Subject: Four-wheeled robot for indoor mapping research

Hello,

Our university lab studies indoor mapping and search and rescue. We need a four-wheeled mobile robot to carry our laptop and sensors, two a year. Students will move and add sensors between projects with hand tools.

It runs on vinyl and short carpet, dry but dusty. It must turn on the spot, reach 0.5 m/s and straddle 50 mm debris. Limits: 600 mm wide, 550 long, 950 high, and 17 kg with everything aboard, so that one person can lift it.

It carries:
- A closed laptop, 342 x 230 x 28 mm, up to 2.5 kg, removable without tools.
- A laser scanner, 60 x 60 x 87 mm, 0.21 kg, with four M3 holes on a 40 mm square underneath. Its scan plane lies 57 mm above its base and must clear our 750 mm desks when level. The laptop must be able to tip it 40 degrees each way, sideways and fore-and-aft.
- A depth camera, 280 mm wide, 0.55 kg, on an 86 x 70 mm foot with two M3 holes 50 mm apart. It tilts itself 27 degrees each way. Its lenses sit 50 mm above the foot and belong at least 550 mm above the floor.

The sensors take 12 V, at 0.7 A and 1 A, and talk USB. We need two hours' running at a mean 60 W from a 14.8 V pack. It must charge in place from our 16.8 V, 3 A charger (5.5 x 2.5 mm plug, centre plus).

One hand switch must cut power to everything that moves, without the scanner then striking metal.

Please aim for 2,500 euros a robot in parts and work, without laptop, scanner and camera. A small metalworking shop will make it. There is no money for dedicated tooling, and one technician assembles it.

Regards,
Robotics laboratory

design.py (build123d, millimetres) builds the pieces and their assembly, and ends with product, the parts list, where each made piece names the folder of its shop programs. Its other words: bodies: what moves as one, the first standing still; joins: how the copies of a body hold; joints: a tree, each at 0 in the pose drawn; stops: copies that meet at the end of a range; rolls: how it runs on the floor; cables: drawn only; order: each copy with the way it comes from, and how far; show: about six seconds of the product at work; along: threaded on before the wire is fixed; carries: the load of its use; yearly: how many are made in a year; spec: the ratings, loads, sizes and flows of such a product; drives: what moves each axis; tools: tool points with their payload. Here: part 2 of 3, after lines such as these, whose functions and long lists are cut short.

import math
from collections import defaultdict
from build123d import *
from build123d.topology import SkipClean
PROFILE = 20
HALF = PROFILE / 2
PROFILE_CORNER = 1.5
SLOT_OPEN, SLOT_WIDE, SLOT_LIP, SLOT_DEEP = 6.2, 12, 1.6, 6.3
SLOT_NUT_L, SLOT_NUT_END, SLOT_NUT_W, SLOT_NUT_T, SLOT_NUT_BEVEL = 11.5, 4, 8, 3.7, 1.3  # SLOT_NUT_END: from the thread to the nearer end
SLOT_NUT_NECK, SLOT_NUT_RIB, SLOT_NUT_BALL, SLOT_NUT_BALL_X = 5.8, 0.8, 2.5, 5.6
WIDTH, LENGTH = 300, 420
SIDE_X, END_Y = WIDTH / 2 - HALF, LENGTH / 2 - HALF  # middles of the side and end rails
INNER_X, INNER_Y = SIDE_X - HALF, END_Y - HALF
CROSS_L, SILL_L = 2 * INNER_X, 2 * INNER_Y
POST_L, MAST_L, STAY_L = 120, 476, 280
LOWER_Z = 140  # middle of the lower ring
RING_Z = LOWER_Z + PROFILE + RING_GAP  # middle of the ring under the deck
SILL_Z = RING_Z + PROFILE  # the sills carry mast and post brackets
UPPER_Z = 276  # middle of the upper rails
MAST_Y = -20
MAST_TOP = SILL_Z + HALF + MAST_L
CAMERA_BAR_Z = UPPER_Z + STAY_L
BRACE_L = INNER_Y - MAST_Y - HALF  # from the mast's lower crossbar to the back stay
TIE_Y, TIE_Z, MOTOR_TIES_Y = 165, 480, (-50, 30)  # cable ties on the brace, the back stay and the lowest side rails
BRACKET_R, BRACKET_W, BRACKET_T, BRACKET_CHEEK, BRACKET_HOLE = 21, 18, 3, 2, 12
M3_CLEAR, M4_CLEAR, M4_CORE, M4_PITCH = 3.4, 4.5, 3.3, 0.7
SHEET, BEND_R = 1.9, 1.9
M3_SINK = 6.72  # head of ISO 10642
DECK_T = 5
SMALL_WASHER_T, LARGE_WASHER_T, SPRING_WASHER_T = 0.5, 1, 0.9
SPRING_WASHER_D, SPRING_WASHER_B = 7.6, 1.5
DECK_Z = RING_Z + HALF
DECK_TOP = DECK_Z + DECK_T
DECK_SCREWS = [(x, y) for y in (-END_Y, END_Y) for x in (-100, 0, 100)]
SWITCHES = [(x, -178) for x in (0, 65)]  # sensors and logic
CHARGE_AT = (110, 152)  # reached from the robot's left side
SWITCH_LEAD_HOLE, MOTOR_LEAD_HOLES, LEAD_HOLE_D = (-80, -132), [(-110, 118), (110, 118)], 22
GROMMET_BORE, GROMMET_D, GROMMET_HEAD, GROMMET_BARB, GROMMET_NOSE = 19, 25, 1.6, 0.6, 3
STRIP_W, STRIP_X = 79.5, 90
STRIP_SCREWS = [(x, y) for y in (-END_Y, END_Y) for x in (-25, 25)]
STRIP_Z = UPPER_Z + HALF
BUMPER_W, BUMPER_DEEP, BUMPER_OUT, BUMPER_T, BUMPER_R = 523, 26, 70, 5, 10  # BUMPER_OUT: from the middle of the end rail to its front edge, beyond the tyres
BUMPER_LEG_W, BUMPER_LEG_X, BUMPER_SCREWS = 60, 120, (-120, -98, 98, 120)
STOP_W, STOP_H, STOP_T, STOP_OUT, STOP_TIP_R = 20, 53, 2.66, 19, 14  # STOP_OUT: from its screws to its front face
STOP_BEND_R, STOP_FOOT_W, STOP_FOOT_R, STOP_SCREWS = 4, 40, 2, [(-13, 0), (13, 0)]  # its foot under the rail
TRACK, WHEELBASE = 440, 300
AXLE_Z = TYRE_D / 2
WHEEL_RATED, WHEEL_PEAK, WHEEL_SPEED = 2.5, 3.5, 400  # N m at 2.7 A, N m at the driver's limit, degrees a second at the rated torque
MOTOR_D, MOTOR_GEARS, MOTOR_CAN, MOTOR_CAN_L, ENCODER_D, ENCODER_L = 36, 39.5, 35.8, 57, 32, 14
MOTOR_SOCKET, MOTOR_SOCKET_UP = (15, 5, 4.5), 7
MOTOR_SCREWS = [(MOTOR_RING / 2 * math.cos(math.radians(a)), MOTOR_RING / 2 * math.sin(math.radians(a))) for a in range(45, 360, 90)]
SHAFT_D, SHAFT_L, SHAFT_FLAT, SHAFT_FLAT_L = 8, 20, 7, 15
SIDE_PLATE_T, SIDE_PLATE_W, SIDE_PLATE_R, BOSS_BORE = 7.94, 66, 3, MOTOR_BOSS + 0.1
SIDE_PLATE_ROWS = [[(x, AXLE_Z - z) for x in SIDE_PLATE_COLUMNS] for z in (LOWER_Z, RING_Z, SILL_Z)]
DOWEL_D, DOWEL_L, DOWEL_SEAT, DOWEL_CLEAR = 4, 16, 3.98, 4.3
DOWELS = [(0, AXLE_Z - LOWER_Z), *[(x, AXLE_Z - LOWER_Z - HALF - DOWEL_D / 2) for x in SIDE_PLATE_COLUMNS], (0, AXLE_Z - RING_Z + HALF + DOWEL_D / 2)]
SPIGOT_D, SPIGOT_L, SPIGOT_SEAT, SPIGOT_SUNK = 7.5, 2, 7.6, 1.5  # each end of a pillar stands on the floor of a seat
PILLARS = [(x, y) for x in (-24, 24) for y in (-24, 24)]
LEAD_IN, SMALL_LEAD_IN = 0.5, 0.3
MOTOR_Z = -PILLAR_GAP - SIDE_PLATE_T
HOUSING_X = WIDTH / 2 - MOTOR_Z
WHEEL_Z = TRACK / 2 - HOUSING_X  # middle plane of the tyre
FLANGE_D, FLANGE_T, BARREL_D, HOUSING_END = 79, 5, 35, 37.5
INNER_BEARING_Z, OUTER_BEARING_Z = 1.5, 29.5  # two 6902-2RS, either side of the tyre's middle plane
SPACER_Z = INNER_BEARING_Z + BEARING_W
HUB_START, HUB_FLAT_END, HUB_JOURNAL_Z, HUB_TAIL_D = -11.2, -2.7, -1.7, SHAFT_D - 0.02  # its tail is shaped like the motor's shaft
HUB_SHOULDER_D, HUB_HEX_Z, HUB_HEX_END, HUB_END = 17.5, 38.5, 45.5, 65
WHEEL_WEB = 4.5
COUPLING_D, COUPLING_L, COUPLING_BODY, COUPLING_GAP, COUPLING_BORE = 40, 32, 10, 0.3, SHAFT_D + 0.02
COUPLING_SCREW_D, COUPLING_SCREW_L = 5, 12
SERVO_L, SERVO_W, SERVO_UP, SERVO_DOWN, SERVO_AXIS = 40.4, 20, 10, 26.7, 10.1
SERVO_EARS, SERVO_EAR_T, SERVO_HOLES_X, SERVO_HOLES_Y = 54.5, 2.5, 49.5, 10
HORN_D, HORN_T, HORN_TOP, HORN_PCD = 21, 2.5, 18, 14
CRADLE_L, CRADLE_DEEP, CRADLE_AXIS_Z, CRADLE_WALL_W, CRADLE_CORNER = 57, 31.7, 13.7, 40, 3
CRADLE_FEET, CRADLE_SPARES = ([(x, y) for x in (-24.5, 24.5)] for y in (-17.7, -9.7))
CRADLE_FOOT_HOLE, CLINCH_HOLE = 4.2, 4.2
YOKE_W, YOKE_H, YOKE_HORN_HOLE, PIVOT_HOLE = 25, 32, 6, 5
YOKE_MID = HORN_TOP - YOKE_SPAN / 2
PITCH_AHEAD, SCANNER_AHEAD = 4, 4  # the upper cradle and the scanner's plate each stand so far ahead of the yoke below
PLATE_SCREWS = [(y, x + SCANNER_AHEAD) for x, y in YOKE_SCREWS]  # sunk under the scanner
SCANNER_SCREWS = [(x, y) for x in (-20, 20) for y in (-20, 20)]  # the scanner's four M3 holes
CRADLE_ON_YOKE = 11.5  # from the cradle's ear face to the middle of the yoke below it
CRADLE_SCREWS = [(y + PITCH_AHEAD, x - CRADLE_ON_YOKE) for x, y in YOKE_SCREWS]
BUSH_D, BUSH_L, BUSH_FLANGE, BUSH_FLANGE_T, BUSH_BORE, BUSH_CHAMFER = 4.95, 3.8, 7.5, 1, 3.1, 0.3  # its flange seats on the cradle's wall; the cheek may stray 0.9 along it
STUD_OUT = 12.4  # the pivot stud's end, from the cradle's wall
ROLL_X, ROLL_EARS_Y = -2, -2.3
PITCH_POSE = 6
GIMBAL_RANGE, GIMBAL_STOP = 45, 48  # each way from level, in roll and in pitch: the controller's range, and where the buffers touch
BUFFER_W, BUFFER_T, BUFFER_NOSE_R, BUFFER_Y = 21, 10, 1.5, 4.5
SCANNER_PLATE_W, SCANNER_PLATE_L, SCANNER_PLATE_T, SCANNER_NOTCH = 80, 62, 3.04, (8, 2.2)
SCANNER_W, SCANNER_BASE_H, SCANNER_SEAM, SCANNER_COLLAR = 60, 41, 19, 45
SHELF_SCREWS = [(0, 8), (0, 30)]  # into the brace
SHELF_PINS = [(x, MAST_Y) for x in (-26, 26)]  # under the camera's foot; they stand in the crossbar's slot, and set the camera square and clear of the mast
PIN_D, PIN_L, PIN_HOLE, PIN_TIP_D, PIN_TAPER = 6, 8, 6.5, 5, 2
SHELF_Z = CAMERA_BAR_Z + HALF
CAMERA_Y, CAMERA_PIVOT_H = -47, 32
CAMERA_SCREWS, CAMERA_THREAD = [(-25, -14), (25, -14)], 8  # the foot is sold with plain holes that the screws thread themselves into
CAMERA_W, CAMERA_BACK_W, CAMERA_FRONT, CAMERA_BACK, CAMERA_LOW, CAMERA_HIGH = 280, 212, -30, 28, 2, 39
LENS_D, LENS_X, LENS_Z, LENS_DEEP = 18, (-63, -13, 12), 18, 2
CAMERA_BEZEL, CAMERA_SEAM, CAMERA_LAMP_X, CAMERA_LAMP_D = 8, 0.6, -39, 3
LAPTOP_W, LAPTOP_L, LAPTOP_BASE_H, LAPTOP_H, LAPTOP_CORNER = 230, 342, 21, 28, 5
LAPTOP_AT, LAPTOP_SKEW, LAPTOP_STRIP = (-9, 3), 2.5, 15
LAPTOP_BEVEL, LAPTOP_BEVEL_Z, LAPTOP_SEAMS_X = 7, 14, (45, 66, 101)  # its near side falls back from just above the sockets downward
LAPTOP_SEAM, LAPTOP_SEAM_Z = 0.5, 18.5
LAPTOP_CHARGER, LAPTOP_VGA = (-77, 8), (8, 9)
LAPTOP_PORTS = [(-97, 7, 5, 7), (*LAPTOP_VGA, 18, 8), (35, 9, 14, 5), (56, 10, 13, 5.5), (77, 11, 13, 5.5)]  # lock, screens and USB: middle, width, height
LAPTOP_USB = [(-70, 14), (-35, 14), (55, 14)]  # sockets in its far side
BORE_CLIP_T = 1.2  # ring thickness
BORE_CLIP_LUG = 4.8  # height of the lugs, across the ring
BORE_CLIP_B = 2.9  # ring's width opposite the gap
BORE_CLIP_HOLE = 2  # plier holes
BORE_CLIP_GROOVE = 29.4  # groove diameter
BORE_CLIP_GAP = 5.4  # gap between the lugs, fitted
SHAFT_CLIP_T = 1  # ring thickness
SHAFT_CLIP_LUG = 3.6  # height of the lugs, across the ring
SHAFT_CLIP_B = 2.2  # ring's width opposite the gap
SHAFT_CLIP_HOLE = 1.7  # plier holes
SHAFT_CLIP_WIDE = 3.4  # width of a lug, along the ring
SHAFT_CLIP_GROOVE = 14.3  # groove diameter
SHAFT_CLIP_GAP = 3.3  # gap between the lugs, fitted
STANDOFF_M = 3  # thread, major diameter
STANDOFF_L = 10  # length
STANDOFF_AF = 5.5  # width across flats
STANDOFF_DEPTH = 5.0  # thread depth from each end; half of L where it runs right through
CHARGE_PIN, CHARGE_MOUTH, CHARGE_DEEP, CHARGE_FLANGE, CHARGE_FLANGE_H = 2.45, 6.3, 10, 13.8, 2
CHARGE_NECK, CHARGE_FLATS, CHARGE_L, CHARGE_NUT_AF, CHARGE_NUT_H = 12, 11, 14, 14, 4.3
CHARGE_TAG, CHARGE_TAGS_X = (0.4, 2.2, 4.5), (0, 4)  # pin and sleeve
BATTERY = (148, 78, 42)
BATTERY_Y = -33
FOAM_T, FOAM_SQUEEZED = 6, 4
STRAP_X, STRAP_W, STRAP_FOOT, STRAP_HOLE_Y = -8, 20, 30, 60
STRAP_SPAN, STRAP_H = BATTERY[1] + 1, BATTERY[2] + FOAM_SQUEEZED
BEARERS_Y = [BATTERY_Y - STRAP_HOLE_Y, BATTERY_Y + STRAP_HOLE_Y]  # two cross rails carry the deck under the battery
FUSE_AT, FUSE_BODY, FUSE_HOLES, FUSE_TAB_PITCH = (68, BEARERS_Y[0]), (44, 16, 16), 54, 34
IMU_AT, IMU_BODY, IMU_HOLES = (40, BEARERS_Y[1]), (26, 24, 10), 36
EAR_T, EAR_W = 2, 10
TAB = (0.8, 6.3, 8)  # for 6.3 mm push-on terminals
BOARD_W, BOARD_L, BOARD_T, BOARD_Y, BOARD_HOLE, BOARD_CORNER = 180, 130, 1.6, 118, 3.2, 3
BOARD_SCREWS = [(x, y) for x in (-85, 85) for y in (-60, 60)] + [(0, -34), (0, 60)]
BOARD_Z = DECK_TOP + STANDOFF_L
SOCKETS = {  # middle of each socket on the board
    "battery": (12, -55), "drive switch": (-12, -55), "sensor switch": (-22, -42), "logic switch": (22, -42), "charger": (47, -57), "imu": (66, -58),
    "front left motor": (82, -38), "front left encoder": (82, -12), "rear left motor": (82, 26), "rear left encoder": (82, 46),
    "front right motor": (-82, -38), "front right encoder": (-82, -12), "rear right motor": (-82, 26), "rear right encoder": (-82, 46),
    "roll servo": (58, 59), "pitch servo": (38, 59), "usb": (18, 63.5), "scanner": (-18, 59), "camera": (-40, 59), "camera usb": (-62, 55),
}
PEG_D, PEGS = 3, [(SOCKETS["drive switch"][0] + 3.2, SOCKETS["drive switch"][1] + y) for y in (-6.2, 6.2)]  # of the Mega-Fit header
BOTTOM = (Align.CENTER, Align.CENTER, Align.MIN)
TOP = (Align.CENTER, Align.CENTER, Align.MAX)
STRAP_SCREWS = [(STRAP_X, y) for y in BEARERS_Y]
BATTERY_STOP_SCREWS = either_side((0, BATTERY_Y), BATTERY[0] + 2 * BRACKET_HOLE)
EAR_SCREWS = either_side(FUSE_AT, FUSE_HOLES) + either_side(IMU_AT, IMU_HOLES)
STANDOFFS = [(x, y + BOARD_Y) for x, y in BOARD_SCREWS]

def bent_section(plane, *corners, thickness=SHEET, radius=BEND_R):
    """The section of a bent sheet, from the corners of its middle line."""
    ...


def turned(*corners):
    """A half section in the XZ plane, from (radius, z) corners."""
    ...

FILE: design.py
def make_camera_bar():
    """It tilts about x."""
    with BuildPart() as bar:
        with BuildSketch(Plane.YZ) as section:
            Polygon((CAMERA_FRONT, CAMERA_LOW), (CAMERA_BACK, CAMERA_LOW + 3), (CAMERA_BACK, CAMERA_HIGH - 5), (CAMERA_FRONT, CAMERA_HIGH), align=None)
            fillet(section.vertices(), 6)
        extrude(amount=CAMERA_W / 2, both=True)
        with BuildSketch() as plan:
            side = [(CAMERA_W / 2, CAMERA_FRONT - 0.5), (CAMERA_W / 2, CAMERA_FRONT + 9), (CAMERA_BACK_W / 2, CAMERA_BACK + 0.5)]
            Polygon(*side, *[(-x, y) for x, y in reversed(side)], align=None)
            fillet(plan.vertices(), 5)
        extrude(amount=CAMERA_HIGH, mode=Mode.INTERSECT)
        with BuildSketch(Plane.XZ):
            with Locations((0, (CAMERA_LOW + CAMERA_HIGH) / 2)):
                RectangleRounded(CAMERA_W + 0.4, CAMERA_HIGH - CAMERA_LOW, 8)
        extrude(amount=CAMERA_W, both=True, mode=Mode.INTERSECT)
        with BuildSketch(Plane.XZ.offset(-CAMERA_FRONT - CAMERA_BEZEL)):
            with Locations((0, (CAMERA_LOW + CAMERA_HIGH) / 2)):
                Rectangle(CAMERA_W + 1, CAMERA_HIGH)
                RectangleRounded(CAMERA_W - 3, CAMERA_HIGH - CAMERA_LOW - 2.6, 7, mode=Mode.SUBTRACT)
        extrude(amount=CAMERA_SEAM, mode=Mode.SUBTRACT)  # seam between the bezel and the case
        with Locations(Location((CAMERA_LAMP_X, CAMERA_FRONT, LENS_Z), (90, 0, 0))):
            Hole(CAMERA_LAMP_D / 2, CAMERA_SEAM)  # pilot lamp
        with Locations(Rot(0, 90, 0)):
            Cylinder(8.5, 40)  # bearing lugs either side of the knuckle
            Cylinder(9, 16.2, mode=Mode.SUBTRACT)
            Cylinder(3.05, 28.2, mode=Mode.SUBTRACT)
        with Locations(*[Location((x, CAMERA_FRONT, LENS_Z), (90, 0, 0)) for x in LENS_X]):
            Hole(LENS_D / 2, LENS_DEEP)
    return bar.part


def make_camera_lens():
    with BuildPart() as lens:
        Cylinder(LENS_D / 2, LENS_DEEP - 0.6, align=BOTTOM)
        chamfer(lens.edges().group_by(Axis.Z)[-1], 0.8)
        Cylinder(3, LENS_DEEP - 0.2, align=BOTTOM)
    return lens.part


def make_laptop_base():
    side, near = LAPTOP_W / 2, -LAPTOP_L / 2
    with BuildPart() as base:
        with BuildSketch(Plane.XZ):
            Polygon((-side, LAPTOP_BASE_H), (-side, 12), (12 - side, 3), (20, 3), (side - 20, 9), (side, 14), (side, LAPTOP_BASE_H), align=None)
        extrude(amount=LAPTOP_L / 2, both=True)
        with BuildSketch():
            RectangleRounded(LAPTOP_W, LAPTOP_L, LAPTOP_CORNER)
        extrude(amount=LAPTOP_H, mode=Mode.INTERSECT)
        with BuildSketch(Plane.YZ):
            Polygon((near, 0), (near + LAPTOP_BEVEL, 0), (near, LAPTOP_BEVEL_Z), align=None)
        extrude(amount=side, both=True, mode=Mode.SUBTRACT)
        with GridLocations(170, 290, 2, 2):
            Cylinder(7, 12, align=BOTTOM)  # feet
        with BuildSketch(Plane.XZ.offset(-near)):
            for x, z, w, h in (*LAPTOP_PORTS, (*LAPTOP_CHARGER, 9, 7)):
                with Locations((x, z + 1)):
                    RectangleRounded(w + 4, h + 6, 2)  # a boss round each socket
        extrude(amount=-2 * LAPTOP_BEVEL)
        with BuildSketch(Plane.XZ.offset(-near)):
            with Locations((-38, 10)):
                with GridLocations(3.9, 0, 16, 1):
                    Rectangle(2.2, 9)  # vents
            with Locations(LAPTOP_CHARGER):
                Circle(3.5)
            with Locations((-17, LAPTOP_SEAM_Z)):
                Rectangle(118, 1.2)  # card slot
            for x, z, w, h in LAPTOP_PORTS:
                with Locations((x, z)):
                    RectangleRounded(w, h, 1)
            with Locations(LAPTOP_VGA):
                SlotOverall(15.5, 5.5, mode=Mode.SUBTRACT)  # the insert of the screen's socket
        extrude(amount=-9, mode=Mode.SUBTRACT)
        with BuildSketch(Plane.XY.offset(LAPTOP_SEAM_Z)):
            Rectangle(LAPTOP_W + 1, LAPTOP_L + 1)
            RectangleRounded(LAPTOP_W - 2 * LAPTOP_SEAM, LAPTOP_L - 2 * LAPTOP_SEAM, LAPTOP_CORNER - LAPTOP_SEAM, mode=Mode.SUBTRACT)
        extrude(amount=LAPTOP_SEAM / 2, both=True, mode=Mode.SUBTRACT)  # seam between the palm rest and the floor pan
        with Locations(*[(x, near, LAPTOP_SEAM_Z) for x in LAPTOP_SEAMS_X]):
            Box(LAPTOP_SEAM, 2 * LAPTOP_SEAM, LAPTOP_SEAM_Z, align=TOP, mode=Mode.SUBTRACT)  # seams of the pan
        with Locations(*[(x, LAPTOP_L / 2, z) for x, z in LAPTOP_USB]):
            Box(12, 20, 4.5, mode=Mode.SUBTRACT)  # USB-A
    return base.part


def laptop_top(keep):
    with BuildPart() as lid:
        with BuildSketch(Plane.XY.offset(LAPTOP_BASE_H)):
            RectangleRounded(LAPTOP_W, LAPTOP_L, LAPTOP_CORNER)
        extrude(amount=LAPTOP_H - LAPTOP_BASE_H)
        fillet(lid.edges().group_by(Axis.Z)[-1], 1.5)
        chamfer(lid.edges().group_by(Axis.Z)[0], 0.8)
        split(bisect_by=Plane.YZ.offset(LAPTOP_W / 2 - LAPTOP_STRIP), keep=keep)
    return lid.part


def make_laptop_lid():
    return laptop_top(Keep.BOTTOM)


def make_laptop_aerial_cover():
    """The plastic edge of the metal lid."""
    return laptop_top(Keep.TOP)


def make_usb_plug():
    """An angled USB-A plug that points to -y."""
    with BuildPart() as plug:
        Box(20, 10, 8, align=(Align.CENTER, Align.MIN, Align.CENTER))
        fillet(plug.edges(), 1.5)
        Box(12, 9.5, 4.54, align=(Align.CENTER, Align.MAX, Align.CENTER))
    return plug.part


# ======================================================================== electrics
def make_controller_board():
    with BuildPart() as board:
        with BuildSketch():
            RectangleRounded(BOARD_W, BOARD_L, BOARD_CORNER)
            with Locations(*BOARD_SCREWS):
                Circle(BOARD_HOLE / 2, mode=Mode.SUBTRACT)
            with Locations(*PEGS):
                Circle(PEG_D / 2, mode=Mode.SUBTRACT)
        extrude(amount=BOARD_T)
    return board.part


def make_battery():
    with BuildPart() as battery:
        Box(*BATTERY, align=BOTTOM)
        fillet(battery.edges(), 4)
        with Locations(*[Location((BATTERY[0] / 2, y, BATTERY[2] / 2), (0, 90, 0)) for y in (-14, 14)]):
            Cylinder(3, 4, align=BOTTOM)  # its two leads
    return battery.part


def make_battery_strap():
    leg, top, low = (STRAP_SPAN + SHEET) / 2, STRAP_H + SHEET / 2, SHEET / 2
    toe = STRAP_SPAN / 2 + STRAP_FOOT
    with BuildPart() as strap:
        extrude(bent_section(Plane.YZ, (-toe, low), (-leg, low), (-leg, top), (leg, top), (leg, low), (toe, low)), amount=STRAP_W / 2, both=True)
        with GridLocations(0, 2 * STRAP_HOLE_Y, 1, 2):
            Hole(M4_CLEAR / 2)
    return strap.part


def make_battery_pad():
    with BuildPart() as pad:
        Box(STRAP_W, BATTERY[1] - 10, FOAM_T, align=TOP)
    return pad.part


def eared_box(size, pitch):
    with BuildPart() as unit:
        Box(*size, align=BOTTOM)
        fillet(unit.edges().filter_by(Axis.Z), 2)
        with BuildSketch():
            SlotCenterToCenter(pitch, EAR_W)
            with GridLocations(pitch, 0, 2, 1):
                Circle(M4_CLEAR / 2, mode=Mode.SUBTRACT)
        extrude(amount=EAR_T)
    return unit.part


def make_fuse_holder():
    with BuildPart() as holder:
        add(eared_box(FUSE_BODY, FUSE_HOLES))
        with Locations((0, 0, FUSE_BODY[2])):
            Box(19, 5, 8, align=BOTTOM)  # blade fuse
            with GridLocations(FUSE_TAB_PITCH, 0, 2, 1):
                Box(*TAB, align=BOTTOM)
    return holder.part


def make_inertial_sensor():
    return eared_box(IMU_BODY, IMU_HOLES)


def make_charging_socket():
    """Its flange lies on z = 0; the plug comes from above."""
    with BuildPart() as socket:
        Cylinder(CHARGE_NECK / 2, CHARGE_L, align=TOP)  # M12 x 1
        Box(CHARGE_NECK, CHARGE_FLATS, CHARGE_L, align=TOP, mode=Mode.INTERSECT)
        Cylinder(CHARGE_FLANGE / 2, CHARGE_FLANGE_H, align=BOTTOM)
        chamfer(socket.edges().group_by(Axis.Z)[-1], LEAD_IN)
        with Locations((0, 0, CHARGE_FLANGE_H)):
            Hole(CHARGE_MOUTH / 2, CHARGE_DEEP)
        with Locations((0, 0, CHARGE_FLANGE_H - CHARGE_DEEP)):
            Cylinder(CHARGE_PIN / 2, CHARGE_DEEP - 1, align=BOTTOM)
        with Locations(*[(x, 0, -CHARGE_L) for x in CHARGE_TAGS_X]):
            Box(*CHARGE_TAG, align=TOP)
    return socket.part


SWITCH_PIVOT, SWITCH_TILT, SWITCH_DEEP, SWITCH_TABS_X = 8, 16, 20, (-9.5, 0)


def make_switch_case():
    with BuildPart() as case:
        Box(29, 17.5, SWITCH_DEEP, align=TOP)
        chamfer(case.edges().group_by(Axis.Z)[0], 1)
        with Locations(*[(x, 0, -SWITCH_DEEP) for x in SWITCH_TABS_X]):
            Box(*TAB, align=TOP)
        Cylinder(6, 12, align=BOTTOM)  # M12 x 1
        with Locations((0, 0, SWITCH_PIVOT - 4.4)):
            Cylinder(4.35, 12, align=BOTTOM, mode=Mode.SUBTRACT)
    return case.part


def make_switch_lever():
    with BuildPart() as lever:
        for z, w, d in ((0, 4, 4), (10, 5, 5), (24, 6.5, 8), (31, 5, 6), (33, 2, 3)):
            with BuildSketch(Plane.XY.offset(z)):
                Ellipse(w / 2, d / 2 + 0.1)
        loft(ruled=True)
        Sphere(4.3)
    return lever.part


def make_switch_nut():
    with BuildPart() as nut:
        with BuildSketch():
            Circle(7.5)
            with PolarLocations(7.6, 20):
                Circle(0.5, mode=Mode.SUBTRACT)  # knurl
            Circle(6, mode=Mode.SUBTRACT)
        extrude(amount=3.5)
    return nut.part


# Stop switch with its mushroom button, on a shelf outside the right mast upright
BUTTON_Z, BUTTON_OUT, BUTTON_REACH, BUTTON_LEG, BUTTON_SHELF_W, BUTTON_BEND_R = 545, 34, 56, 48, 44, 3
BUTTON_SCREWS, BUTTON_TIES_Z = (18, 38), (400, 245)  # below the shelf's top; above the floor
BUTTON_BODY, BUTTON_TAB_X, BUTTON_NECK, BUTTON_NECK_H, BUTTON_HOLE = (40, 40, 50), 8, 22, 11, 22.3
BUTTON_NUT_AF, BUTTON_NUT_H, BUTTON_STEM, BUTTON_D, BUTTON_TURN = 27, 5, 10, 40, 45


def make_button_shelf():
    """Its leg lies on y = 0 and hangs down; the shelf's top is z = 0."""
    mid = SCANNER_PLATE_T / 2
    with BuildPart() as shelf:
        extrude(bent_section(Plane.YZ, (mid, -BUTTON_LEG), (mid, -mid), (BUTTON_REACH, -mid), thickness=SCANNER_PLATE_T, radius=BUTTON_BEND_R), amount=BUTTON_SHELF_W / 2, both=True)
        with Locations((0, BUTTON_OUT, 0)):
            Cylinder(BUTTON_HOLE / 2, 3 * SCANNER_PLATE_T, mode=Mode.SUBTRACT)
        with Locations(*[Location((0, 0, -down), (90, 0, 0)) for down in BUTTON_SCREWS]):
            Cylinder(M4_CLEAR / 2, 3 * SCANNER_PLATE_T, mode=Mode.SUBTRACT)
    return shelf.part


def make_stop_switch():
    """z = 0 lies against the underside of the shelf."""
    with BuildPart() as switch:
        Box(*BUTTON_BODY, align=TOP)
        chamfer(switch.edges().group_by(Axis.Z)[0], 1)
        with Locations(*[(side * BUTTON_TAB_X, 0, -BUTTON_BODY[2]) for side in (-1, 1)]):
            Box(*TAB, align=TOP)
        Cylinder(BUTTON_NECK / 2, BUTTON_NECK_H, align=BOTTOM)  # M22 x 1.5
        Cylinder(BUTTON_STEM / 2 + 0.1, BUTTON_NECK_H, align=BOTTOM, mode=Mode.SUBTRACT)
    return switch.part


def make_stop_button():
    """The mushroom head on its stem, released."""
    stem, rim = BUTTON_STEM / 2, BUTTON_D / 2
    with BuildPart() as button:
        revolve(turned((0, 0.5), (stem, 0.5), (stem, 15), (rim, 15), (rim, 20), (0.7 * rim, 27), (0, 28)), Axis.Z)
    return button.part


TIE_BUNDLE, TIE_T, TIE_W = 5.5, 1.3, 4.8


def make_cable_tie():
    """Drawn round a profile and the leads on its -y face."""
    with BuildPart() as tie:
        with BuildSketch():
            with Locations((0, -TIE_BUNDLE / 2)):
                RectangleRounded(PROFILE + 2 * TIE_T, PROFILE + TIE_BUNDLE + 2 * TIE_T, PROFILE_CORNER + TIE_T)
                RectangleRounded(PROFILE, PROFILE + TIE_BUNDLE, PROFILE_CORNER, mode=Mode.SUBTRACT)
        extrude(amount=TIE_W / 2, both=True)
        with Locations((0, HALF + 0.2, 0)):
            Box(8, 5.6, 7.9, align=(Align.CENTER, Align.MIN, Align.CENTER))
    return tie.part


def make_grommet():
    """A snap bushing with four barbed fingers; the deck's top is z = 0."""
    bore, neck, head, nose = GROMMET_BORE / 2, LEAD_HOLE_D / 2, GROMMET_D / 2, -DECK_T - GROMMET_NOSE
    with BuildPart() as grommet:
        revolve(turned((bore, nose), (neck - 0.5, nose), (neck + GROMMET_BARB, -DECK_T), (neck, -DECK_T), (neck, 0), (head, 0), (head, GROMMET_HEAD), (bore, GROMMET_HEAD)), Axis.Z)
        fillet(grommet.edges().group_by(Axis.Z)[-1], 1)
        with PolarLocations(neck, 4):
            Box(GROMMET_D / 2, 2, -nose, align=TOP, mode=Mode.SUBTRACT)
    return grommet.part


# ======================================================================== standard parts
def cap_screw(d, length):
    """ISO 4762."""
    head, key = {3: (5.5, 2.5), 4: (7, 3)}[d]
    with BuildPart() as screw:
        revolve(turned((0, -length), (0.38 * d, -length), (d / 2, 0.12 * d - length), (d / 2, 0), (head / 2, 0), (head / 2, 0.9 * d), (0.45 * head, d), (0, d)), Axis.Z)
        with BuildSketch(Plane.XY.offset(d)):
            RegularPolygon(key / 2, 6, major_radius=False)
        extrude(amount=-0.55 * d, mode=Mode.SUBTRACT)
    return screw.part


def button_screw(d, length):
    """ISO 7380."""
    rim, high, key = 0.95 * d, 0.55 * d, {3: 2, 4: 2.5}[d]
    with BuildPart() as screw:
        revolve(turned((0, -length), (0.38 * d, -length), (d / 2, 0.12 * d - length), (d / 2, 0), (rim, 0), (rim, 0.15 * high), (0.9 * rim, 0.4 * high), (0.42 * rim, high), (0, high)), Axis.Z)
        with BuildSketch(Plane.XY.offset(high)):
            RegularPolygon(key / 2, 6, major_radius=False)
        extrude(amount=-0.6 * high, mode=Mode.SUBTRACT)
    return screw.part


def sunk_screw(length):
    """ISO 10642, M3."""
    with BuildPart() as screw:
        revolve(turned((0, -length), (1.2, -length), (1.5, 0.3 - length), (1.5, 1.5 - M3_SINK / 2), (M3_SINK / 2, 0), (0, 0)), Axis.Z)
        with BuildSketch():
            RegularPolygon(1, 6, major_radius=False)
        extrude(amount=-1.3, mode=Mode.SUBTRACT)
    return screw.part


def set_screw(d, length):
    """ISO 4026."""
    with BuildPart() as screw:
        revolve(turned((0, -length), (0.38 * d, -length), (d / 2, 0.12 * d - length), (d / 2, 0), (0, 0)), Axis.Z)
        with BuildSketch():
            RegularPolygon(d / 4, 6, major_radius=False)
        extrude(amount=-0.39 * length, mode=Mode.SUBTRACT)
    return screw.part


def hexagon(d, flats, high, collar=0):
    """Nuts; collar: the nylon insert of a lock nut."""
    with BuildPart() as nut:
        corner, edge = flats / math.sqrt(3) + 0.01, 0.06 * flats
        revolve(turned((d / 2, 0), (flats / 2 - 0.01, 0), (corner, edge), (corner, high - edge), (flats / 2 - 0.01, high), (d / 2, high)), Axis.Z)
        with BuildSketch():
            RegularPolygon(flats / 2, 6, major_radius=False)
        extrude(amount=high, mode=Mode.INTERSECT)
        if collar:
            revolve(turned((d / 2, high), (0.47 * flats, high), (0.4 * flats, high + collar), (d / 2, high + collar)), Axis.Z)
    return nut.part


def ring(bore, outside, high):
    with BuildPart() as plain:
        Cylinder(outside / 2, high, align=BOTTOM)
        Hole(bore / 2)
    return plain.part


def make_spring_washer():
    """DIN 127 B, pressed flat."""
    with BuildPart() as washer:
        Cylinder(SPRING_WASHER_D / 2, SPRING_WASHER_T, align=BOTTOM)
        Hole(SPRING_WASHER_D / 2 - SPRING_WASHER_B)
        with Locations(Location((SPRING_WASHER_D / 2, 0, SPRING_WASHER_T / 2), (30, 0, 0))):
            Box(SPRING_WASHER_D / 2, 0.3, 4 * SPRING_WASHER_T, mode=Mode.SUBTRACT)
    return washer.part


def washer_screw(d, length, *washers):
    """A cap screw whose thread is rolled after its washers are on; z = 0 is the face of the last washer."""
    with BuildPart() as screw:
        high = 0
        for washer in reversed(washers):
            add(Pos(0, 0, high) * washer)
            high += washer.bounding_box().size.Z
        add(Pos(0, 0, high) * cap_screw(d, length))
    return screw.part


def plain_washer_screw(d, length):
    return washer_screw(d, length, ring(d + 0.2, d + 4, SMALL_WASHER_T))


def deck_screw(length):
    return washer_screw(4, length, make_spring_washer(), ring(4.2, 12, LARGE_WASHER_T))


def make_dowel():
    """ISO 2338."""
    with BuildPart() as dowel:
        Cylinder(DOWEL_D / 2, DOWEL_L, align=BOTTOM)
        chamfer(dowel.edges().filter_by(GeomType.CIRCLE), 0.4)
    return dowel.part


def make_clinch_nut():
    with BuildPart() as nut:
        Cylinder(3.15, 1.5, align=BOTTOM)
        Cylinder(CLINCH_HOLE / 2, 0.9, align=TOP)
        Hole(1.5)
    return nut.part


def make_pilot_pin():
    """Self-clinching; z = 0 is the sheet's far face."""
    neck, shank = PIN_HOLE / 2, PIN_D / 2
    with BuildPart() as pin:
        revolve(turned((0, 0), (neck, 0), (neck, -SHEET), (shank, -SHEET), (shank, PIN_TAPER - PIN_L), (PIN_TIP_D / 2, -PIN_L), (0, -PIN_L)), Axis.Z)
    return pin.part


def make_slot_nut():
    """The slot runs along x, its lips lie on z = 0. A sprung ball presses on the slot's floor and keeps the nut where it is put."""
    half = [(SLOT_NUT_W / 2 - SLOT_NUT_BEVEL, -SLOT_NUT_T), (SLOT_NUT_W / 2, SLOT_NUT_BEVEL - SLOT_NUT_T), (SLOT_NUT_W / 2, 0), (SLOT_NUT_NECK / 2, 0), (SLOT_NUT_NECK / 2, SLOT_NUT_RIB)]
    with BuildPart() as nut:
        with BuildSketch(Plane.YZ.offset(-SLOT_NUT_END)):
            Polygon(*half, *[(-y, z) for y, z in reversed(half)], align=None)
        extrude(amount=SLOT_NUT_L)
        with Locations((SLOT_NUT_BALL_X, 0, SLOT_LIP - SLOT_DEEP)):
            Sphere(SLOT_NUT_BALL / 2, align=BOTTOM)
        Hole(2)  # M4
    return nut.part


def make_shaft_clip_ring():
    inner = SHAFT_CLIP_GROOVE / 2  # it sits on the groove's floor
    across = SHAFT_CLIP_GAP / 2 + SHAFT_CLIP_WIDE / 2  # from the middle to a plier hole
    with BuildPart() as ring:
        with BuildSketch() as flat:
            with Locations((0, 0.2 * SHAFT_CLIP_B)):
                Circle(inner + 0.8 * SHAFT_CLIP_B)  # off centre: the ring thins towards its lugs
            with Locations((-across, -0.6 * inner), (across, -0.6 * inner)):
                Rectangle(SHAFT_CLIP_WIDE, inner + SHAFT_CLIP_LUG, align=(Align.CENTER, Align.MAX))
            Circle(inner + SHAFT_CLIP_LUG, mode=Mode.INTERSECT)
            Circle(inner, mode=Mode.SUBTRACT)
            Rectangle(SHAFT_CLIP_GAP, inner + 2 * SHAFT_CLIP_LUG, align=(Align.CENTER, Align.MAX), mode=Mode.SUBTRACT)
            fillet(flat.vertices(), 0.15 * SHAFT_CLIP_B)
            down = math.sqrt((inner + SHAFT_CLIP_LUG - SHAFT_CLIP_HOLE) ** 2 - across**2)
            with Locations((-across, -down), (across, -down)):
                Circle(SHAFT_CLIP_HOLE / 2, mode=Mode.SUBTRACT)  # for the pliers
        extrude(amount=SHAFT_CLIP_T)
    return ring.part


def make_bore_clip_ring():
    outer = BORE_CLIP_GROOVE / 2  # it presses on the groove's floor
    reach, across = outer - BORE_CLIP_LUG + BORE_CLIP_HOLE, BORE_CLIP_GAP / 2 + BORE_CLIP_HOLE  # a plier hole from the middle of the ring, and of the gap
    turn = math.asin(across / reach)
    with BuildPart() as ring:
        with BuildSketch() as flat:
            Circle(outer + BORE_CLIP_B)
            with Locations((0, -0.2 * BORE_CLIP_B)):
                Circle(outer - 0.8 * BORE_CLIP_B, mode=Mode.SUBTRACT)  # off centre: the ring thins towards its lugs
            with Locations(Location((0, 0, 0), (0, 0, math.degrees(turn)))):
                with Locations((-BORE_CLIP_GAP / 4, -outer)):
                    Rectangle(2 * BORE_CLIP_HOLE + BORE_CLIP_GAP / 2, 2 * BORE_CLIP_LUG)
            mirror(about=Plane.YZ)
            Circle(outer, mode=Mode.INTERSECT)
            Rectangle(BORE_CLIP_GAP, 2 * outer, align=(Align.CENTER, Align.MAX), mode=Mode.SUBTRACT)
            fillet(flat.vertices(), 0.2 * BORE_CLIP_B)
            with Locations(*[(side * across, -reach * math.cos(turn)) for side in (-1, 1)]):
                Circle(BORE_CLIP_HOLE / 2, mode=Mode.SUBTRACT)  # for the pliers
        extrude(amount=BORE_CLIP_T)
    return ring.part


def make_standoff_standoff():
    up = (Align.CENTER, Align.CENTER, Align.MIN)
    with BuildPart() as standoff:
        Cylinder(0.59 * STANDOFF_AF, STANDOFF_L, align=up)
        chamfer(standoff.edges().filter_by(GeomType.CIRCLE), 0.08 * STANDOFF_AF)  # turned ends, which cut the hexagon's corners
        with BuildSketch():
            RegularPolygon(STANDOFF_AF / 2, 6, major_radius=False, rotation=30)
        extrude(amount=STANDOFF_L, mode=Mode.INTERSECT)
        with Locations((0, 0, 0), (0, 0, STANDOFF_L - STANDOFF_DEPTH)):
            Cylinder(STANDOFF_M / 2, STANDOFF_DEPTH, align=up, mode=Mode.SUBTRACT)  # threads, at their major diameter
    return standoff.part


# ======================================================================== where each copy stands, and how it gets there
X, Y, Z = Vector(1, 0, 0), Vector(0, 1, 0), Vector(0, 0, 1)
FLIP = Rot(180, 0, 0)
PLACES, BODIES, RAILS = defaultdict(list), defaultdict(list, chassis=[]), {}
JOINS, JOINTS, STOPS, DRIVES = [], [], [], []


def frame(origin, x_dir, z_dir):
    return Plane(origin, x_dir, z_dir).location


def way(where, local=Z):
    return tuple((where * Pos(local)).position - where.position)


def place(piece, where, body="chassis"):
    PLACES[piece].append(where)
    BODIES[body].append(f"{piece}-{len(PLACES[piece])}")
    return BODIES[body][-1]


def put(copies, side=None, travel=0):
    step = {"put": [copies] if isinstance(copies, str) else list(copies)}
    return {**step, "from": tuple(side), "travel": travel} if side else step


def fit(piece, places, travel, body="chassis"):
    """Copies that come in along their own z."""
    return put([place(piece, where, body) for where in places], way(places[0]), travel)


def group(name, steps, side, travel):
    return [{"group": name, "steps": steps}, put("@" + name, side, travel)]


def rail(piece, start, along, length, side):
    """A profile, which gets its slot nuts before it is fitted."""
    where = frame(start, Y if along == X else X, along)
    name = place(piece, where)
    RAILS[name] = (where, length, [])
    return group(name, [put(name)], side, 40)


def slot_nut(face):
    """A nut under this point of a slot; z is out of the profile and x along it."""
    where = face * Pos(0, 0, -SLOT_LIP)
    for at, length, nuts in RAILS.values():
        spot = (at.inverse() * where).position
        if max(abs(spot.X), abs(spot.Y)) < HALF and 0 < spot.Z < length:
            nuts.append(place("Slot nut", where))


def slot_screws(screw, faces, thickness):
    """Each screw ends clear of the slot's floor."""
    for face in faces:
        slot_nut(face)
    return [fit(screw, [face * Pos(0, 0, thickness) for face in faces], 16)]


def corner(origin, leg, other_leg, side=Z, covered=True):
    """side: the open side, from which the screws are brought in."""
    where = frame(origin, leg, other_leg)
    bracket = place("Corner bracket", where)
    steps = [put(bracket, leg + other_leg, 10)]
    for face in (where * Pos(BRACKET_HOLE, 0, 0), where * frame((0, 0, BRACKET_HOLE), Z, X)):
        slot_nut(face)
        steps.append({"put": [place("Screw M4x8", face * Pos(0, 0, BRACKET_T))], "path": [way(face, Z * 28), tuple(side * 30)]})
    if covered:
        cover = place("Bracket cover", where)
        JOINS.append([cover, bracket, "snap"])
        steps.append(put(cover, leg + other_leg, 20))
    return steps


def joint(name, on, moves, where, limits=None, **more):
    JOINTS.append({"name": name, "type": "hinge", "on": on, "moves": moves, "at": tuple(where.position), "axis": way(where), **({"range": limits} if limits else {}), **more})

SIDES = (-1, 1)


def ring_frame(z):
    steps = rail("Side rail", (-SIDE_X, -LENGTH / 2, z), Y, LENGTH, Z)
    for end in SIDES:
        steps += rail("Cross rail", (-INNER_X, end * END_Y, z), X, CROSS_L, X)
    steps += rail("Side rail", (SIDE_X, -LENGTH / 2, z), Y, LENGTH, X)
    for side in SIDES:
        for end in SIDES:
            steps += corner((side * INNER_X, end * INNER_Y, z), X * -side, Y * -end, covered=False)
    return steps


def cross_bar(y, z, face, coming, covered=True):
    """A cross rail between two members that are already fixed; its brackets go on this face first, where a straight driver reaches them."""
    steps = rail("Cross rail", (-INNER_X, y, z), X, CROSS_L, coming)
    for side in SIDES:
        bracket_steps = corner(Vector(side * INNER_X, y, z) + face * HALF, X * -side, face, coming, covered)
        steps[0]["steps"] += bracket_steps[:2]
        steps += bracket_steps[2:]
    return steps


WHEELS = {"front left": (1, -1), "front right": (-1, -1), "rear left": (1, 1), "rear right": (-1, 1)}
AXLES = {name: frame((side * HOUSING_X, end * WHEELBASE / 2, AXLE_Z), Y * -side, X * side) for name, (side, end) in WHEELS.items()}


def wheel_bearings(name):
    """Each bearing is pressed on the hub (k5) by a sleeve on its inner ring, with the hub's threaded end on the anvil. The outer rings slide (H7), so no force passes the balls."""
    at, wheel = AXLES[name], name + " wheel"
    out, inward = way(at), way(at, -Z)
    housing, hub, spacer = place("Bearing housing", at), place("Hub", at, wheel), place("Bearing spacer", at * Pos(0, 0, SPACER_Z), wheel)
    inner, outer = ([place("Bearing outer ring", at * Pos(0, 0, z)), place("Bearing inner ring", at * Pos(0, 0, z), wheel)] for z in (INNER_BEARING_Z, OUTER_BEARING_Z))
    clips = [place("Bore circlip", at * where) for where in (Pos(0, 0, SPACER_Z + BORE_CLIP_T) * FLIP, Pos(0, 0, OUTER_BEARING_Z - BORE_CLIP_T))]
    circlip = place("Shaft circlip", at * Pos(0, 0, INNER_BEARING_Z) * FLIP, wheel)
    JOINS.extend([[inner[1], hub, "press"], [outer[1], hub, "press"], [circlip, hub, "snap"], *[[clip, housing, "snap"] for clip in clips]])
    spindle = group(name + " spindle", [put(hub), put(outer, inward, 55), put(spacer, inward, 45)], out, 55)
    steps = [put(housing), put(clips[0], inward, 15), put(clips[1], out, 15), *spindle, put(inner, inward, 25), put(circlip, inward, 20)]
    return group(name + " bearing", steps, out, 20)


def coupling_screws(half, flat, other, body):
    """The one on the flat goes in first."""
    seats = ((flat, SHAFT_FLAT - SHAFT_D / 2), (other, SHAFT_D / 2))
    return [fit("Set screw M5x12", [half * frame(Z * COUPLING_BODY / 2 + side * (seat + COUPLING_SCREW_L), Z, side)], 25, body) for side, seat in seats]


def drive_module(name):
    at, wheel = AXLES[name], name + " wheel"
    plate, out, inward = at * Pos(0, 0, MOTOR_Z), way(at), way(at, -Z)
    side_plate, dowels = place("Side plate", plate), [place("Dowel", plate * Pos(x, y, SIDE_PLATE_T - DOWEL_L)) for x, y in DOWELS]
    JOINS.extend([dowel, side_plate, "press"] for dowel in dowels)
    steps = [put(side_plate), put(dowels, inward, 12)]
    for x, y in PILLARS:
        steps += [fit("Pillar", [plate * Pos(x, y, SIDE_PLATE_T - SPIGOT_SUNK)], 10), fit("Screw M4x16", [plate * Pos(x, y, 0) * FLIP], 20)]
    motor = [place("Gear motor", plate), place("Motor shaft", plate, wheel)]
    motor_half, wheel_half = at * Pos(0, 0, HUB_JOURNAL_Z - COUPLING_L), at * frame((0, 0, HUB_JOURNAL_Z), Y, -Z)
    coupling = [place("Coupling hub", motor_half, wheel), place("Coupling disc", motor_half * Pos(0, 0, COUPLING_BODY + COUPLING_GAP), wheel), place("Coupling hub", wheel_half, wheel)]
    steps += [put(motor, inward, 30), fit("Button screw M3x14", [plate * Pos(x, y, SIDE_PLATE_T) for x, y in MOTOR_SCREWS], 18),
              put(coupling, out, 40), *coupling_screws(motor_half, Y, X, wheel), *wheel_bearings(name),
              fit("Screw M4x12", [at * Pos(x, y, FLANGE_T) for x, y in PILLARS], 20), *coupling_screws(wheel_half, X, Y, wheel)]
    joint(wheel, "chassis", wheel, frame(plate.position, Y, X))
    DRIVES.append({"joint": wheel, "by": motor, "rated": WHEEL_RATED, "peak": WHEEL_PEAK, "speed": WHEEL_SPEED})
    return group(name + " drive", steps, out, 130)


def side_plate_screws(row, names=WHEELS):
    return [step for name in names for step in slot_screws("Screw M4x14", [AXLES[name] * Pos(x, y, MOTOR_Z) for x, y in SIDE_PLATE_ROWS[row]], SIDE_PLATE_T)]


def road_wheel(name):
    at, body = AXLES[name], name + " wheel"
    middle, seat = at * Pos(0, 0, WHEEL_Z), at * Pos(0, 0, HUB_HEX_END + WHEEL_WEB)
    parts = [place(piece, middle, body) for piece in ("Rim", "Tyre", "Tyre insert", "Outer bead ring")] + [place("Inner bead ring", middle * FLIP, body)]
    return [put(parts, way(at), 100), fit("Wheel washer", [seat], 20, body), fit("Wheel nut", [seat * Pos(0, 0, 2)], 20, body)]


def lower_deck():
    steps = [put(place("Lower deck", Pos(0, 0, DECK_Z))), fit("Grommet", [Pos(x, y, DECK_TOP) for x, y in (SWITCH_LEAD_HOLE, *MOTOR_LEAD_HOLES)], 12)]
    JOINS.extend([grommet, "Lower deck-1", "snap"] for grommet in steps[1]["put"])
    for name, (x, y) in zip(("sensor switch", "logic switch"), SWITCHES):
        pivot = Pos(x, y, DECK_Z + SWITCH_PIVOT)
        case, lever = place("Switch case", Pos(x, y, DECK_Z)), place("Switch lever", pivot * Rot(0, -SWITCH_TILT, 0), name)
        steps += [{"put": [case, lever], "path": [(0, 0, -12.5), (2.2, 0, 0), (8.6, 0, -30)]},
                  {"put": [place("Switch nut", Pos(x, y, DECK_TOP))], "path": [(0, 0, 7.5), (-8, 0, 30)]}]
        joint(name, "chassis", name, pivot * Rot(-90, 0, 0), [0, 2 * SWITCH_TILT], holds_by=[lever, case])
    board_top = BOARD_Z + BOARD_T
    steps += [fit("Charging socket", [Pos(*CHARGE_AT, DECK_TOP)], 25), fit("Socket nut", [Pos(*CHARGE_AT, DECK_Z) * FLIP], 20)]
    for x, y in STANDOFFS:
        steps += [fit("Standoff", [Pos(x, y, DECK_TOP)], 5), fit("Screw M3x10", [Pos(x, y, DECK_Z) * FLIP], 14)]
    steps += [fit("Controller board", [Pos(0, BOARD_Y, BOARD_Z)], 10), fit("Screw M3x6", [Pos(x, y, board_top) for x, y in STANDOFFS], 10)]
    for side, (x, y) in zip(SIDES, BATTERY_STOP_SCREWS):  # the battery's end stops
        steps += [fit("Deck screw M4x16", [Pos(x, y, DECK_Z) * FLIP], 20), fit("Corner bracket", [frame((side * BATTERY[0] / 2, y, DECK_TOP), X * side, Z)], 15),
                  fit("Lock nut M4", [Pos(x, y, DECK_TOP + BRACKET_T)], 25)]
    return group("lower deck", steps, Z, 560) + slot_screws("Deck screw M4x12", [Pos(x, y, DECK_Z) for x, y in DECK_SCREWS], DECK_T)


def supply():
    """All is screwed from above, through the deck into its bearers."""
    strap, pad = place("Battery strap", Pos(STRAP_X, BATTERY_Y, DECK_TOP)), place("Battery pad", Pos(STRAP_X, BATTERY_Y, DECK_TOP + STRAP_H))
    JOINS.append([pad, strap, "glue"])
    return [fit("Fuse holder", [Pos(*FUSE_AT, DECK_TOP)], 10), fit("Inertial sensor", [Pos(*IMU_AT, DECK_TOP)], 10),
            *slot_screws("Screw M4x12", [Pos(x, y, DECK_Z) for x, y in EAR_SCREWS], DECK_T + EAR_T),
            fit("Battery", [Pos(0, BATTERY_Y, DECK_TOP)], 30), *group("strap", [put(strap), put(pad, -Z, 50)], Z, 60),
            *slot_screws("Screw M4x12", [Pos(x, y, DECK_Z) for x, y in STRAP_SCREWS], DECK_T + SHEET)]


def servo_stage(name, cradle_name, cradle, hand, on, moves, pose):
    """Servo, horn and yoke in a cradle; hand: the end of the cradle that has the output. Gives the yoke's name and place, and the steps for servo, buffer and bush, and pivot."""
    axis = cradle * frame((hand * SERVO_AXIS, 0, CRADLE_AXIS_Z), X * hand, Y)
    turn = axis * Rot(0, 0, pose)
    yoke = turn * frame((0, 0, YOKE_MID), X * hand, Y * -hand)
    servo = [place("Servo", axis, on), place("Servo horn", turn, moves)]
    ears = [axis * Pos(side * SERVO_HOLES_X / 2 - SERVO_AXIS, up * SERVO_HOLES_Y / 2, 0) for side in SIDES for up in SIDES]
    pivot = axis * Pos(0, 0, -CRADLE_DEEP) * FLIP
    servo_steps = [put(servo, way(cradle), 30),
                   fit("Button screw M3x10", [ear * Pos(0, 0, SERVO_EAR_T) for ear in ears], 25, on),
                   fit("Lock nut M3", [ear * Pos(0, 0, -SHEET) * FLIP for ear in ears], 35, on)]
    yoke_steps = [fit("Button screw M3x5", [turn * Rot(0, 0, a) * Pos(HORN_PCD / 2, 0, HORN_TOP + SHEET) for a in (0, 90, 180, 270)], 10, moves),
                  fit("Pivot stud", [pivot * Pos(0, 0, STUD_OUT)], 18, on),
                  fit("Lock nut M3", [pivot * Pos(0, 0, BUSH_L + BUSH_FLANGE_T)], 10, on)]
    yoke_name, buffer = place("Yoke", yoke, moves), place("Stop buffer", yoke * frame((0, BUFFER_Y + BUFFER_T / 2, 0), X, -Y), moves)
    JOINS.append([buffer, yoke_name, "glue"])
    inside_steps = [put(buffer, way(yoke, -Z), 10), fit("Pivot bush", [pivot * Pos(0, 0, BUSH_FLANGE_T) * FLIP], 8, on)]  # both from inside, before the yoke goes on
    joint(name, on, moves, axis, [-pose - GIMBAL_RANGE, -pose + GIMBAL_RANGE])
    STOPS.extend({"joint": name, "at": side * GIMBAL_STOP - pose, "between": [buffer, cradle_name if side == hand else servo[0]]} for side in SIDES)
    DRIVES.append({"joint": name, "by": servo, "rated": 0.4, "peak": 1.2, "speed": 350})
    return yoke_name, yoke, servo_steps, inside_steps, yoke_steps


def cradle_with_nut(where, hand, body):
    cradle, nut = place("Servo cradle", where, body), where * frame((hand * SERVO_AXIS, SHEET - CRADLE_DEEP, CRADLE_AXIS_Z), X, Y)
    steps = [put(cradle), fit("Clinch nut", [nut], 5, body)]
    JOINS.append([steps[1]["put"][0], cradle, "press"])
    return steps


ROLL_CRADLE = Pos(ROLL_X - SERVO_AXIS, ROLL_EARS_Y, MAST_TOP)
PITCH_CRADLE = frame((ROLL_X - CRADLE_ON_YOKE, ROLL_EARS_Y + YOKE_MID - PITCH_AHEAD, MAST_TOP + CRADLE_AXIS_Z + YOKE_H), Y, Z)


def gimbal():
    roll_cradle, pitch_cradle = cradle_with_nut(ROLL_CRADLE, 1, "chassis"), cradle_with_nut(PITCH_CRADLE, -1, "roll link")
    roll_yoke, _, roll_servo, roll_inside, roll_pivot = servo_stage("gimbal roll", "Servo cradle-1", ROLL_CRADLE, 1, "chassis", "roll link", 0)
    pitch_yoke, pitch_yoke_at, pitch_servo, pitch_inside, pitch_pivot = servo_stage("gimbal pitch", "Servo cradle-2", PITCH_CRADLE, -1, "roll link", "pitch link", -PITCH_POSE)
    plate = pitch_yoke_at * Pos(0, 0, YOKE_H) * Rot(0, 0, -90) * Pos(0, -SCANNER_AHEAD, 0)
    scanner = plate * Pos(0, 0, SCANNER_PLATE_T)
    parts = [place(piece, scanner, "pitch link") for piece in ("Scanner base", "Scanner window", "Scanner band", "Scanner cap")] + [place("Scanner mirror", scanner, "mirror")]
    joint("scanner mirror", "pitch link", "mirror", scanner * Pos(0, 0, SCANNER_COLLAR))
    DRIVES.append({"joint": "scanner mirror", "by": [parts[0], parts[-1]], "rated": 0.004, "peak": 0.01, "speed": 14400})
    head = [put(pitch_yoke), fit("Scanner plate", [plate], 10, "pitch link"),
            fit("Sunk screw M3x10", [scanner * Pos(x, y, 0) for x, y in PLATE_SCREWS], 14, "pitch link"),
            fit("Lock nut M3", [plate * Pos(x, y, -SHEET) * FLIP for x, y in PLATE_SCREWS], 8, "pitch link"),
            put(parts, way(scanner), 10), fit("Button screw M3x8", [plate * Pos(x, y, 0) * FLIP for x, y in SCANNER_SCREWS], 12, "pitch link"), *pitch_inside]
    link = [*pitch_cradle, put(roll_yoke, -Z, 10),
            fit("Button screw M3x10", [PITCH_CRADLE * Pos(x, y, SHEET) for x, y in CRADLE_SCREWS], 30, "roll link"),
            fit("Lock nut M3", [PITCH_CRADLE * Pos(x, y, -SHEET) * FLIP for x, y in CRADLE_SCREWS], 8, "roll link"), *pitch_servo, *roll_inside]
    steps = [*group("gimbal base", [*roll_cradle, *roll_servo], Z, 10),
             *slot_screws("Black screw M4x8", [ROLL_CRADLE * Pos(x, y, 0) for x, y in CRADLE_FEET], SHEET),
             *group("roll link", link, Z, 50), *roll_pivot, *group("pitch link", head, Z, 50), *pitch_pivot]
    return steps, scanner


CAMERA_FOOT_AT = Pos(0, CAMERA_Y, SHELF_Z + SHEET)


def camera():
    bar = CAMERA_FOOT_AT * Pos(0, 0, CAMERA_PIVOT_H)
    parts = [place("Camera foot", CAMERA_FOOT_AT), place("Camera bar", bar, "camera")]
    lenses = [place(piece, bar * Location((x, CAMERA_FRONT + LENS_DEEP, LENS_Z), (90, 0, 0)), "camera") for piece, x in zip(("Projector lens", "Colour lens", "Infrared lens"), LENS_X)]
    joint("camera tilt", "chassis", "camera", bar * Rot(0, 90, 0), [-27, 27])
    DRIVES.append({"joint": "camera tilt", "by": parts, "rated": 0.2, "peak": 0.4, "speed": 20})
    shelf, pins = place("Camera shelf", Pos(0, 0, SHELF_Z)), fit("Pilot pin", [Pos(x, y, SHELF_Z + SHEET) for x, y in SHELF_PINS], 10)
    JOINS.extend([pin, shelf, "press"] for pin in pins["put"])
    return [*group("shelf", [put(shelf), pins], Z, 20), *slot_screws("Black screw M4x8", [frame((x, y, SHELF_Z), Y, Z) for x, y in SHELF_SCREWS], SHEET),
            put(parts + lenses, -Y, 120), fit("Button screw M3x8", [CAMERA_FOOT_AT * Pos(x, y, -SHEET) * FLIP for x, y in CAMERA_SCREWS], 10)]


BUTTON_SHELF = frame((-WIDTH / 2, MAST_Y, BUTTON_Z), Y, Z)
STOP_SWITCH = BUTTON_SHELF * Pos(0, BUTTON_OUT, -SCANNER_PLATE_T)


def stop_button():
    """Pushed down it latches and cuts the drive supply; a turn releases it."""
    faces = [frame((-WIDTH / 2, MAST_Y, BUTTON_Z - down), Z, -X) for down in BUTTON_SCREWS]
    steps = [put(place("Button shelf", BUTTON_SHELF), -X, 30), *slot_screws("Screw M4x8", faces, SCANNER_PLATE_T)]
    switch = place("Stop switch", STOP_SWITCH)
    steps += [put(switch, -Z, 40), fit("Button nut", [BUTTON_SHELF * Pos(0, BUTTON_OUT, 0)], 20), fit("Stop button", [STOP_SWITCH], 30, "drive switch")]
    joint("drive switch", "chassis", "drive switch", STOP_SWITCH * FLIP, [0, BUTTON_TURN], holds_by=[*steps[-1]["put"], switch])
    return steps


LAPTOP = Location((*LAPTOP_AT, STRIP_Z + DECK_T), LAPTOP_SKEW)
USB_PLUGS = [LAPTOP * Pos(x, LAPTOP_L / 2, z) for x, z in LAPTOP_USB]

# Set screws, and screws in metal threads that have no lock nut or spring washer, go in with medium threadlocker, which is not listed as a join
order = ring_frame(LOWER_Z)
for wheel_name in WHEELS:
    order += drive_module(wheel_name) + side_plate_screws(0, [wheel_name])
order += group("deck ring", ring_frame(RING_Z), Z, 60) + side_plate_screws(1)
for y, face in zip(BEARERS_Y, (Y, -Y)):
    order += cross_bar(y, RING_Z, face, Z, covered=False)
for side in SIDES:
    order += rail("Sill", (side * SIDE_X, -INNER_Y, SILL_Z), Y, SILL_L, Z)
order += side_plate_screws(2)
for side in SIDES:
    for end in SIDES:
        order += rail("Post", (side * SIDE_X, end * END_Y, DECK_Z), Z, POST_L, Z) + corner((side * SIDE_X, end * INNER_Y, SILL_Z + HALF), Y * -end, Z, X * side)
    order += rail("Mast upright", (side * SIDE_X, MAST_Y, SILL_Z + HALF), Z, MAST_L, Z)
    for end in SIDES:
        order += corner((side * SIDE_X, MAST_Y + end * HALF, SILL_Z + HALF), Y * end, Z, X * side)
order += lower_deck() + supply()
for end in SIDES:
    under = frame((0, end * END_Y, LOWER_Z - HALF), X * -end, -Z)
    order += [fit("Bumper", [under], 10), *slot_screws("Black button screw M4x10", [under * Pos(x, 0, 0) for x in BUMPER_SCREWS], BUMPER_T)]
for y, z, coming in ((-END_Y, UPPER_Z, -Y), (END_Y, UPPER_Z, Y), (MAST_Y, CAMERA_BAR_Z, -Y), (MAST_Y, MAST_TOP - HALF, -Y)):
    order += cross_bar(y, z, -Z, coming)
order += [put(place("Laptop stop", Pos(0, -END_Y, UPPER_Z - HALF - STOP_T)), -Y, 40),
          *slot_screws("Screw M4x8", [Pos(x, y - END_Y, UPPER_Z - HALF) * FLIP for x, y in STOP_SCREWS], STOP_T)]
order += rail("Back stay", (0, END_Y, STRIP_Z), Z, STAY_L, Z)
for side in SIDES:
    order += corner((side * HALF, END_Y, STRIP_Z), X * side, Z, Y)
order += rail("Brace", (0, MAST_Y + HALF, CAMERA_BAR_Z), Y, BRACE_L, Z) + corner((0, INNER_Y, CAMERA_BAR_Z - HALF), -Y, -Z, X)
for side in SIDES:
    order += corner((side * HALF, MAST_Y + HALF, CAMERA_BAR_Z), X * side, Y)
gimbal_steps, SCANNER = gimbal()
order += gimbal_steps + camera() + stop_button()
for side in SIDES:
    order += [fit("Deck strip", [Pos(side * STRIP_X, 0, STRIP_Z)], 10), *slot_screws("Deck screw M4x12", [Pos(side * STRIP_X + x, y, STRIP_Z) for x, y in STRIP_SCREWS], DECK_T)]
for wheel_name in WHEELS:
    order += road_wheel(wheel_name)
order += [{"put": [place(piece, LAPTOP) for piece in ("Laptop base", "Laptop lid", "Laptop aerial cover")], "path": [(-LAPTOP_AT[0], 0, 40), (0, -420, 0)]},
          put([place("USB plug", where) for where in USB_PLUGS], way(LAPTOP, Y), 12)]
JOINS += [["Laptop base-1", f"Deck strip-{k}", "rests"] for k in (1, 2)]  # fenced in by its stop, the mast and the back stay
JOINS += [[f"USB plug-{k}", "Laptop base-1", "press"] for k in (1, 2, 3)]
TIES = [("Brace-1", frame((0, TIE_Y, CAMERA_BAR_Z), X, Y)), ("Back stay-1", Pos(0, END_Y, TIE_Z))]
TIES += [(f"Side rail-{k}", frame((side * SIDE_X, y, LOWER_Z), X, Y)) for k, side in enumerate(SIDES, 1) for y in MOTOR_TIES_Y]
TIES += [("Mast upright-1", frame((-SIDE_X, MAST_Y, z), -Y, Z)) for z in BUTTON_TIES_Z]
for host, where in TIES:
    order.append({"put": [place("Cable tie", where)], "in_place": "tied"})
    JOINS.append([order[-1]["put"][0], host, "tie"])


def load_slot_nuts(steps):
    """Each profile's nuts slide in from its end to their places, where their sprung balls hold them."""
    for step in steps:
        if step.get("group") in RAILS:
            where, length, nuts = RAILS[step["group"]]
            step["steps"].insert(1, put(nuts, way(where), length + 10))
        elif "group" in step:
            load_slot_nuts(step["steps"])


load_slot_nuts(order)


# ======================================================================== cables
def cable(d, finish, *points):
    """Points are (x, y, z) on the chassis, or (body, (x, y, z)); the lead runs smoothly through them."""
    stops = [p if isinstance(p[0], str) else ("chassis", p) for p in points]
    spots = [Vector(spot) for _, spot in stops]
    runs = [(b - a).normalized() for a, b in zip(spots, spots[1:])]
    ways = [(a + b).normalized() for a, b in zip(runs[:1] + runs, runs + runs[-1:])]
    return {"d": d, "finish": finish, "through": [[body, tuple(spot), tuple(along)] for (body, _), spot, along in zip(stops, spots, ways)]}


def on(where, *local):
    return tuple((where * Pos(*local)).position)


def socket(name, across=0):
    """The last stretch of a lead, down into its plug on the board."""
    x, y = SOCKETS[name]
    return [(x + across, y + BOARD_Y, BOARD_Z + height) for height in (28, 12)]


def coil(x, y, radius, turns, lead=6):
    """Spare lead wound round the brace, from the top."""
    return [(x + radius * math.sin(k * math.pi / 3), y + lead * k / 6, CAMERA_BAR_Z + radius * math.cos(k * math.pi / 3)) for k in range(6 * turns + 1)]


def tied(x, lift=2.7):
    """Under the tie on the brace, down beside the end of the back stay, and under the tie on its front."""
    top, front = CAMERA_BAR_Z + HALF + lift, INNER_Y - lift
    out = math.copysign(22, x) + x
    return [(x, TIE_Y - 6, top), (x, TIE_Y + 6, top), (out, END_Y - 4, top - 8), (out, END_Y - 14, TIE_Z + 45), (x, front, TIE_Z + 6), (x, front, TIE_Z - 6)]


def motor_lead(name):
    """Two power cores and four for the encoder, which part at the board."""
    side, end = WHEELS[name]
    plug = MOTOR_Z - MOTOR_GEARS - MOTOR_CAN_L - ENCODER_L - MOTOR_SOCKET[2]
    tail = [on(AXLES[name], 0, -MOTOR_SOCKET_UP - up, plug - out) for out, up in ((0, 0), (6, 0), (19, 5), (24, 19), (17, 33), (2, 38))]  # a half turn upward
    hole = MOTOR_LEAD_HOLES[side > 0]
    x, y = hole[0], hole[1] + 5 * end
    on_rail = [(side * SIDE_X, tie + along, LOWER_Z + HALF + 2.7) for tie in MOTOR_TIES_Y for along in (-8, 8)]
    below = [(side * 72, -134, 124), (side * 102, -116, 134), (side * 120, -92, 151), *on_rail, (side * 122, 76, 155), (side * 111, 104, 158)] if end < 0 else [(side * 76, 138, 138), (side * 102, 127, 150)]
    leads = []
    for use, d, finish, shift in (("motor", 4.5, "red plastic", -2.4 * side), ("encoder", 3.5, "black plastic", 2.4 * side)):
        to = socket(f"{name} {use}")
        path = [*[(a, b + shift, c) for a, b, c in tail], *[(a + shift, b, c) for a, b, c in below], (x + shift, y, DECK_Z - 4), (x + shift, y, DECK_TOP + 12)]
        path.append(((x + to[0][0]) / 2, (y + to[0][1]) / 2, BOARD_Z + 46))
        if (name, use) == ("rear left", "encoder"):  # this one loops round the outside of the frame
            path[len(tail):] = [(72, 134, 128), (106, 106, 114), (128, 70, 112), (157, 48, 130), (162, 50, 185), (180, 75, 205), (186, 106, 230), (174, 131, 250), (149, 151, 268), (112, 158, 262)]
        leads.append(cable(d, finish, *path, *to))
    return leads


def switch_leads(name, k, d, pin_pitch):
    """A core from each tab of the switch to each pin of its socket."""
    x, y = SWITCHES[k - 1]
    leads = []
    for tab, side in zip(SWITCH_TABS_X, SIDES):
        hx, hy = SWITCH_LEAD_HOLE[0] + 4.5 * (k - 1), SWITCH_LEAD_HOLE[1] - 2 * side
        to, lane, up = socket(name, side * pin_pitch / 2), -112 + 4.5 * k, 2 * side
        leads.append(cable(d, "red plastic", (x + tab, y, DECK_Z - SWITCH_DEEP - TAB[2]), (x + tab, y + 1, DECK_Z - 38), ((x + hx) / 2, -153, DECK_Z - 52 + up), (hx, hy - 1, DECK_Z - 18),
                           (hx, hy, DECK_Z - 3), (hx, hy, DECK_TOP + 5), (hx - 8, -114, DECK_TOP + 24 + up), (lane, -66, DECK_TOP + 20 + up), (lane, -8, DECK_TOP + 22 + up),
                           (to[0][0] - 26, 40 + 7 * k, BOARD_Z + 46 + 3 * k + up), *to))
    return leads
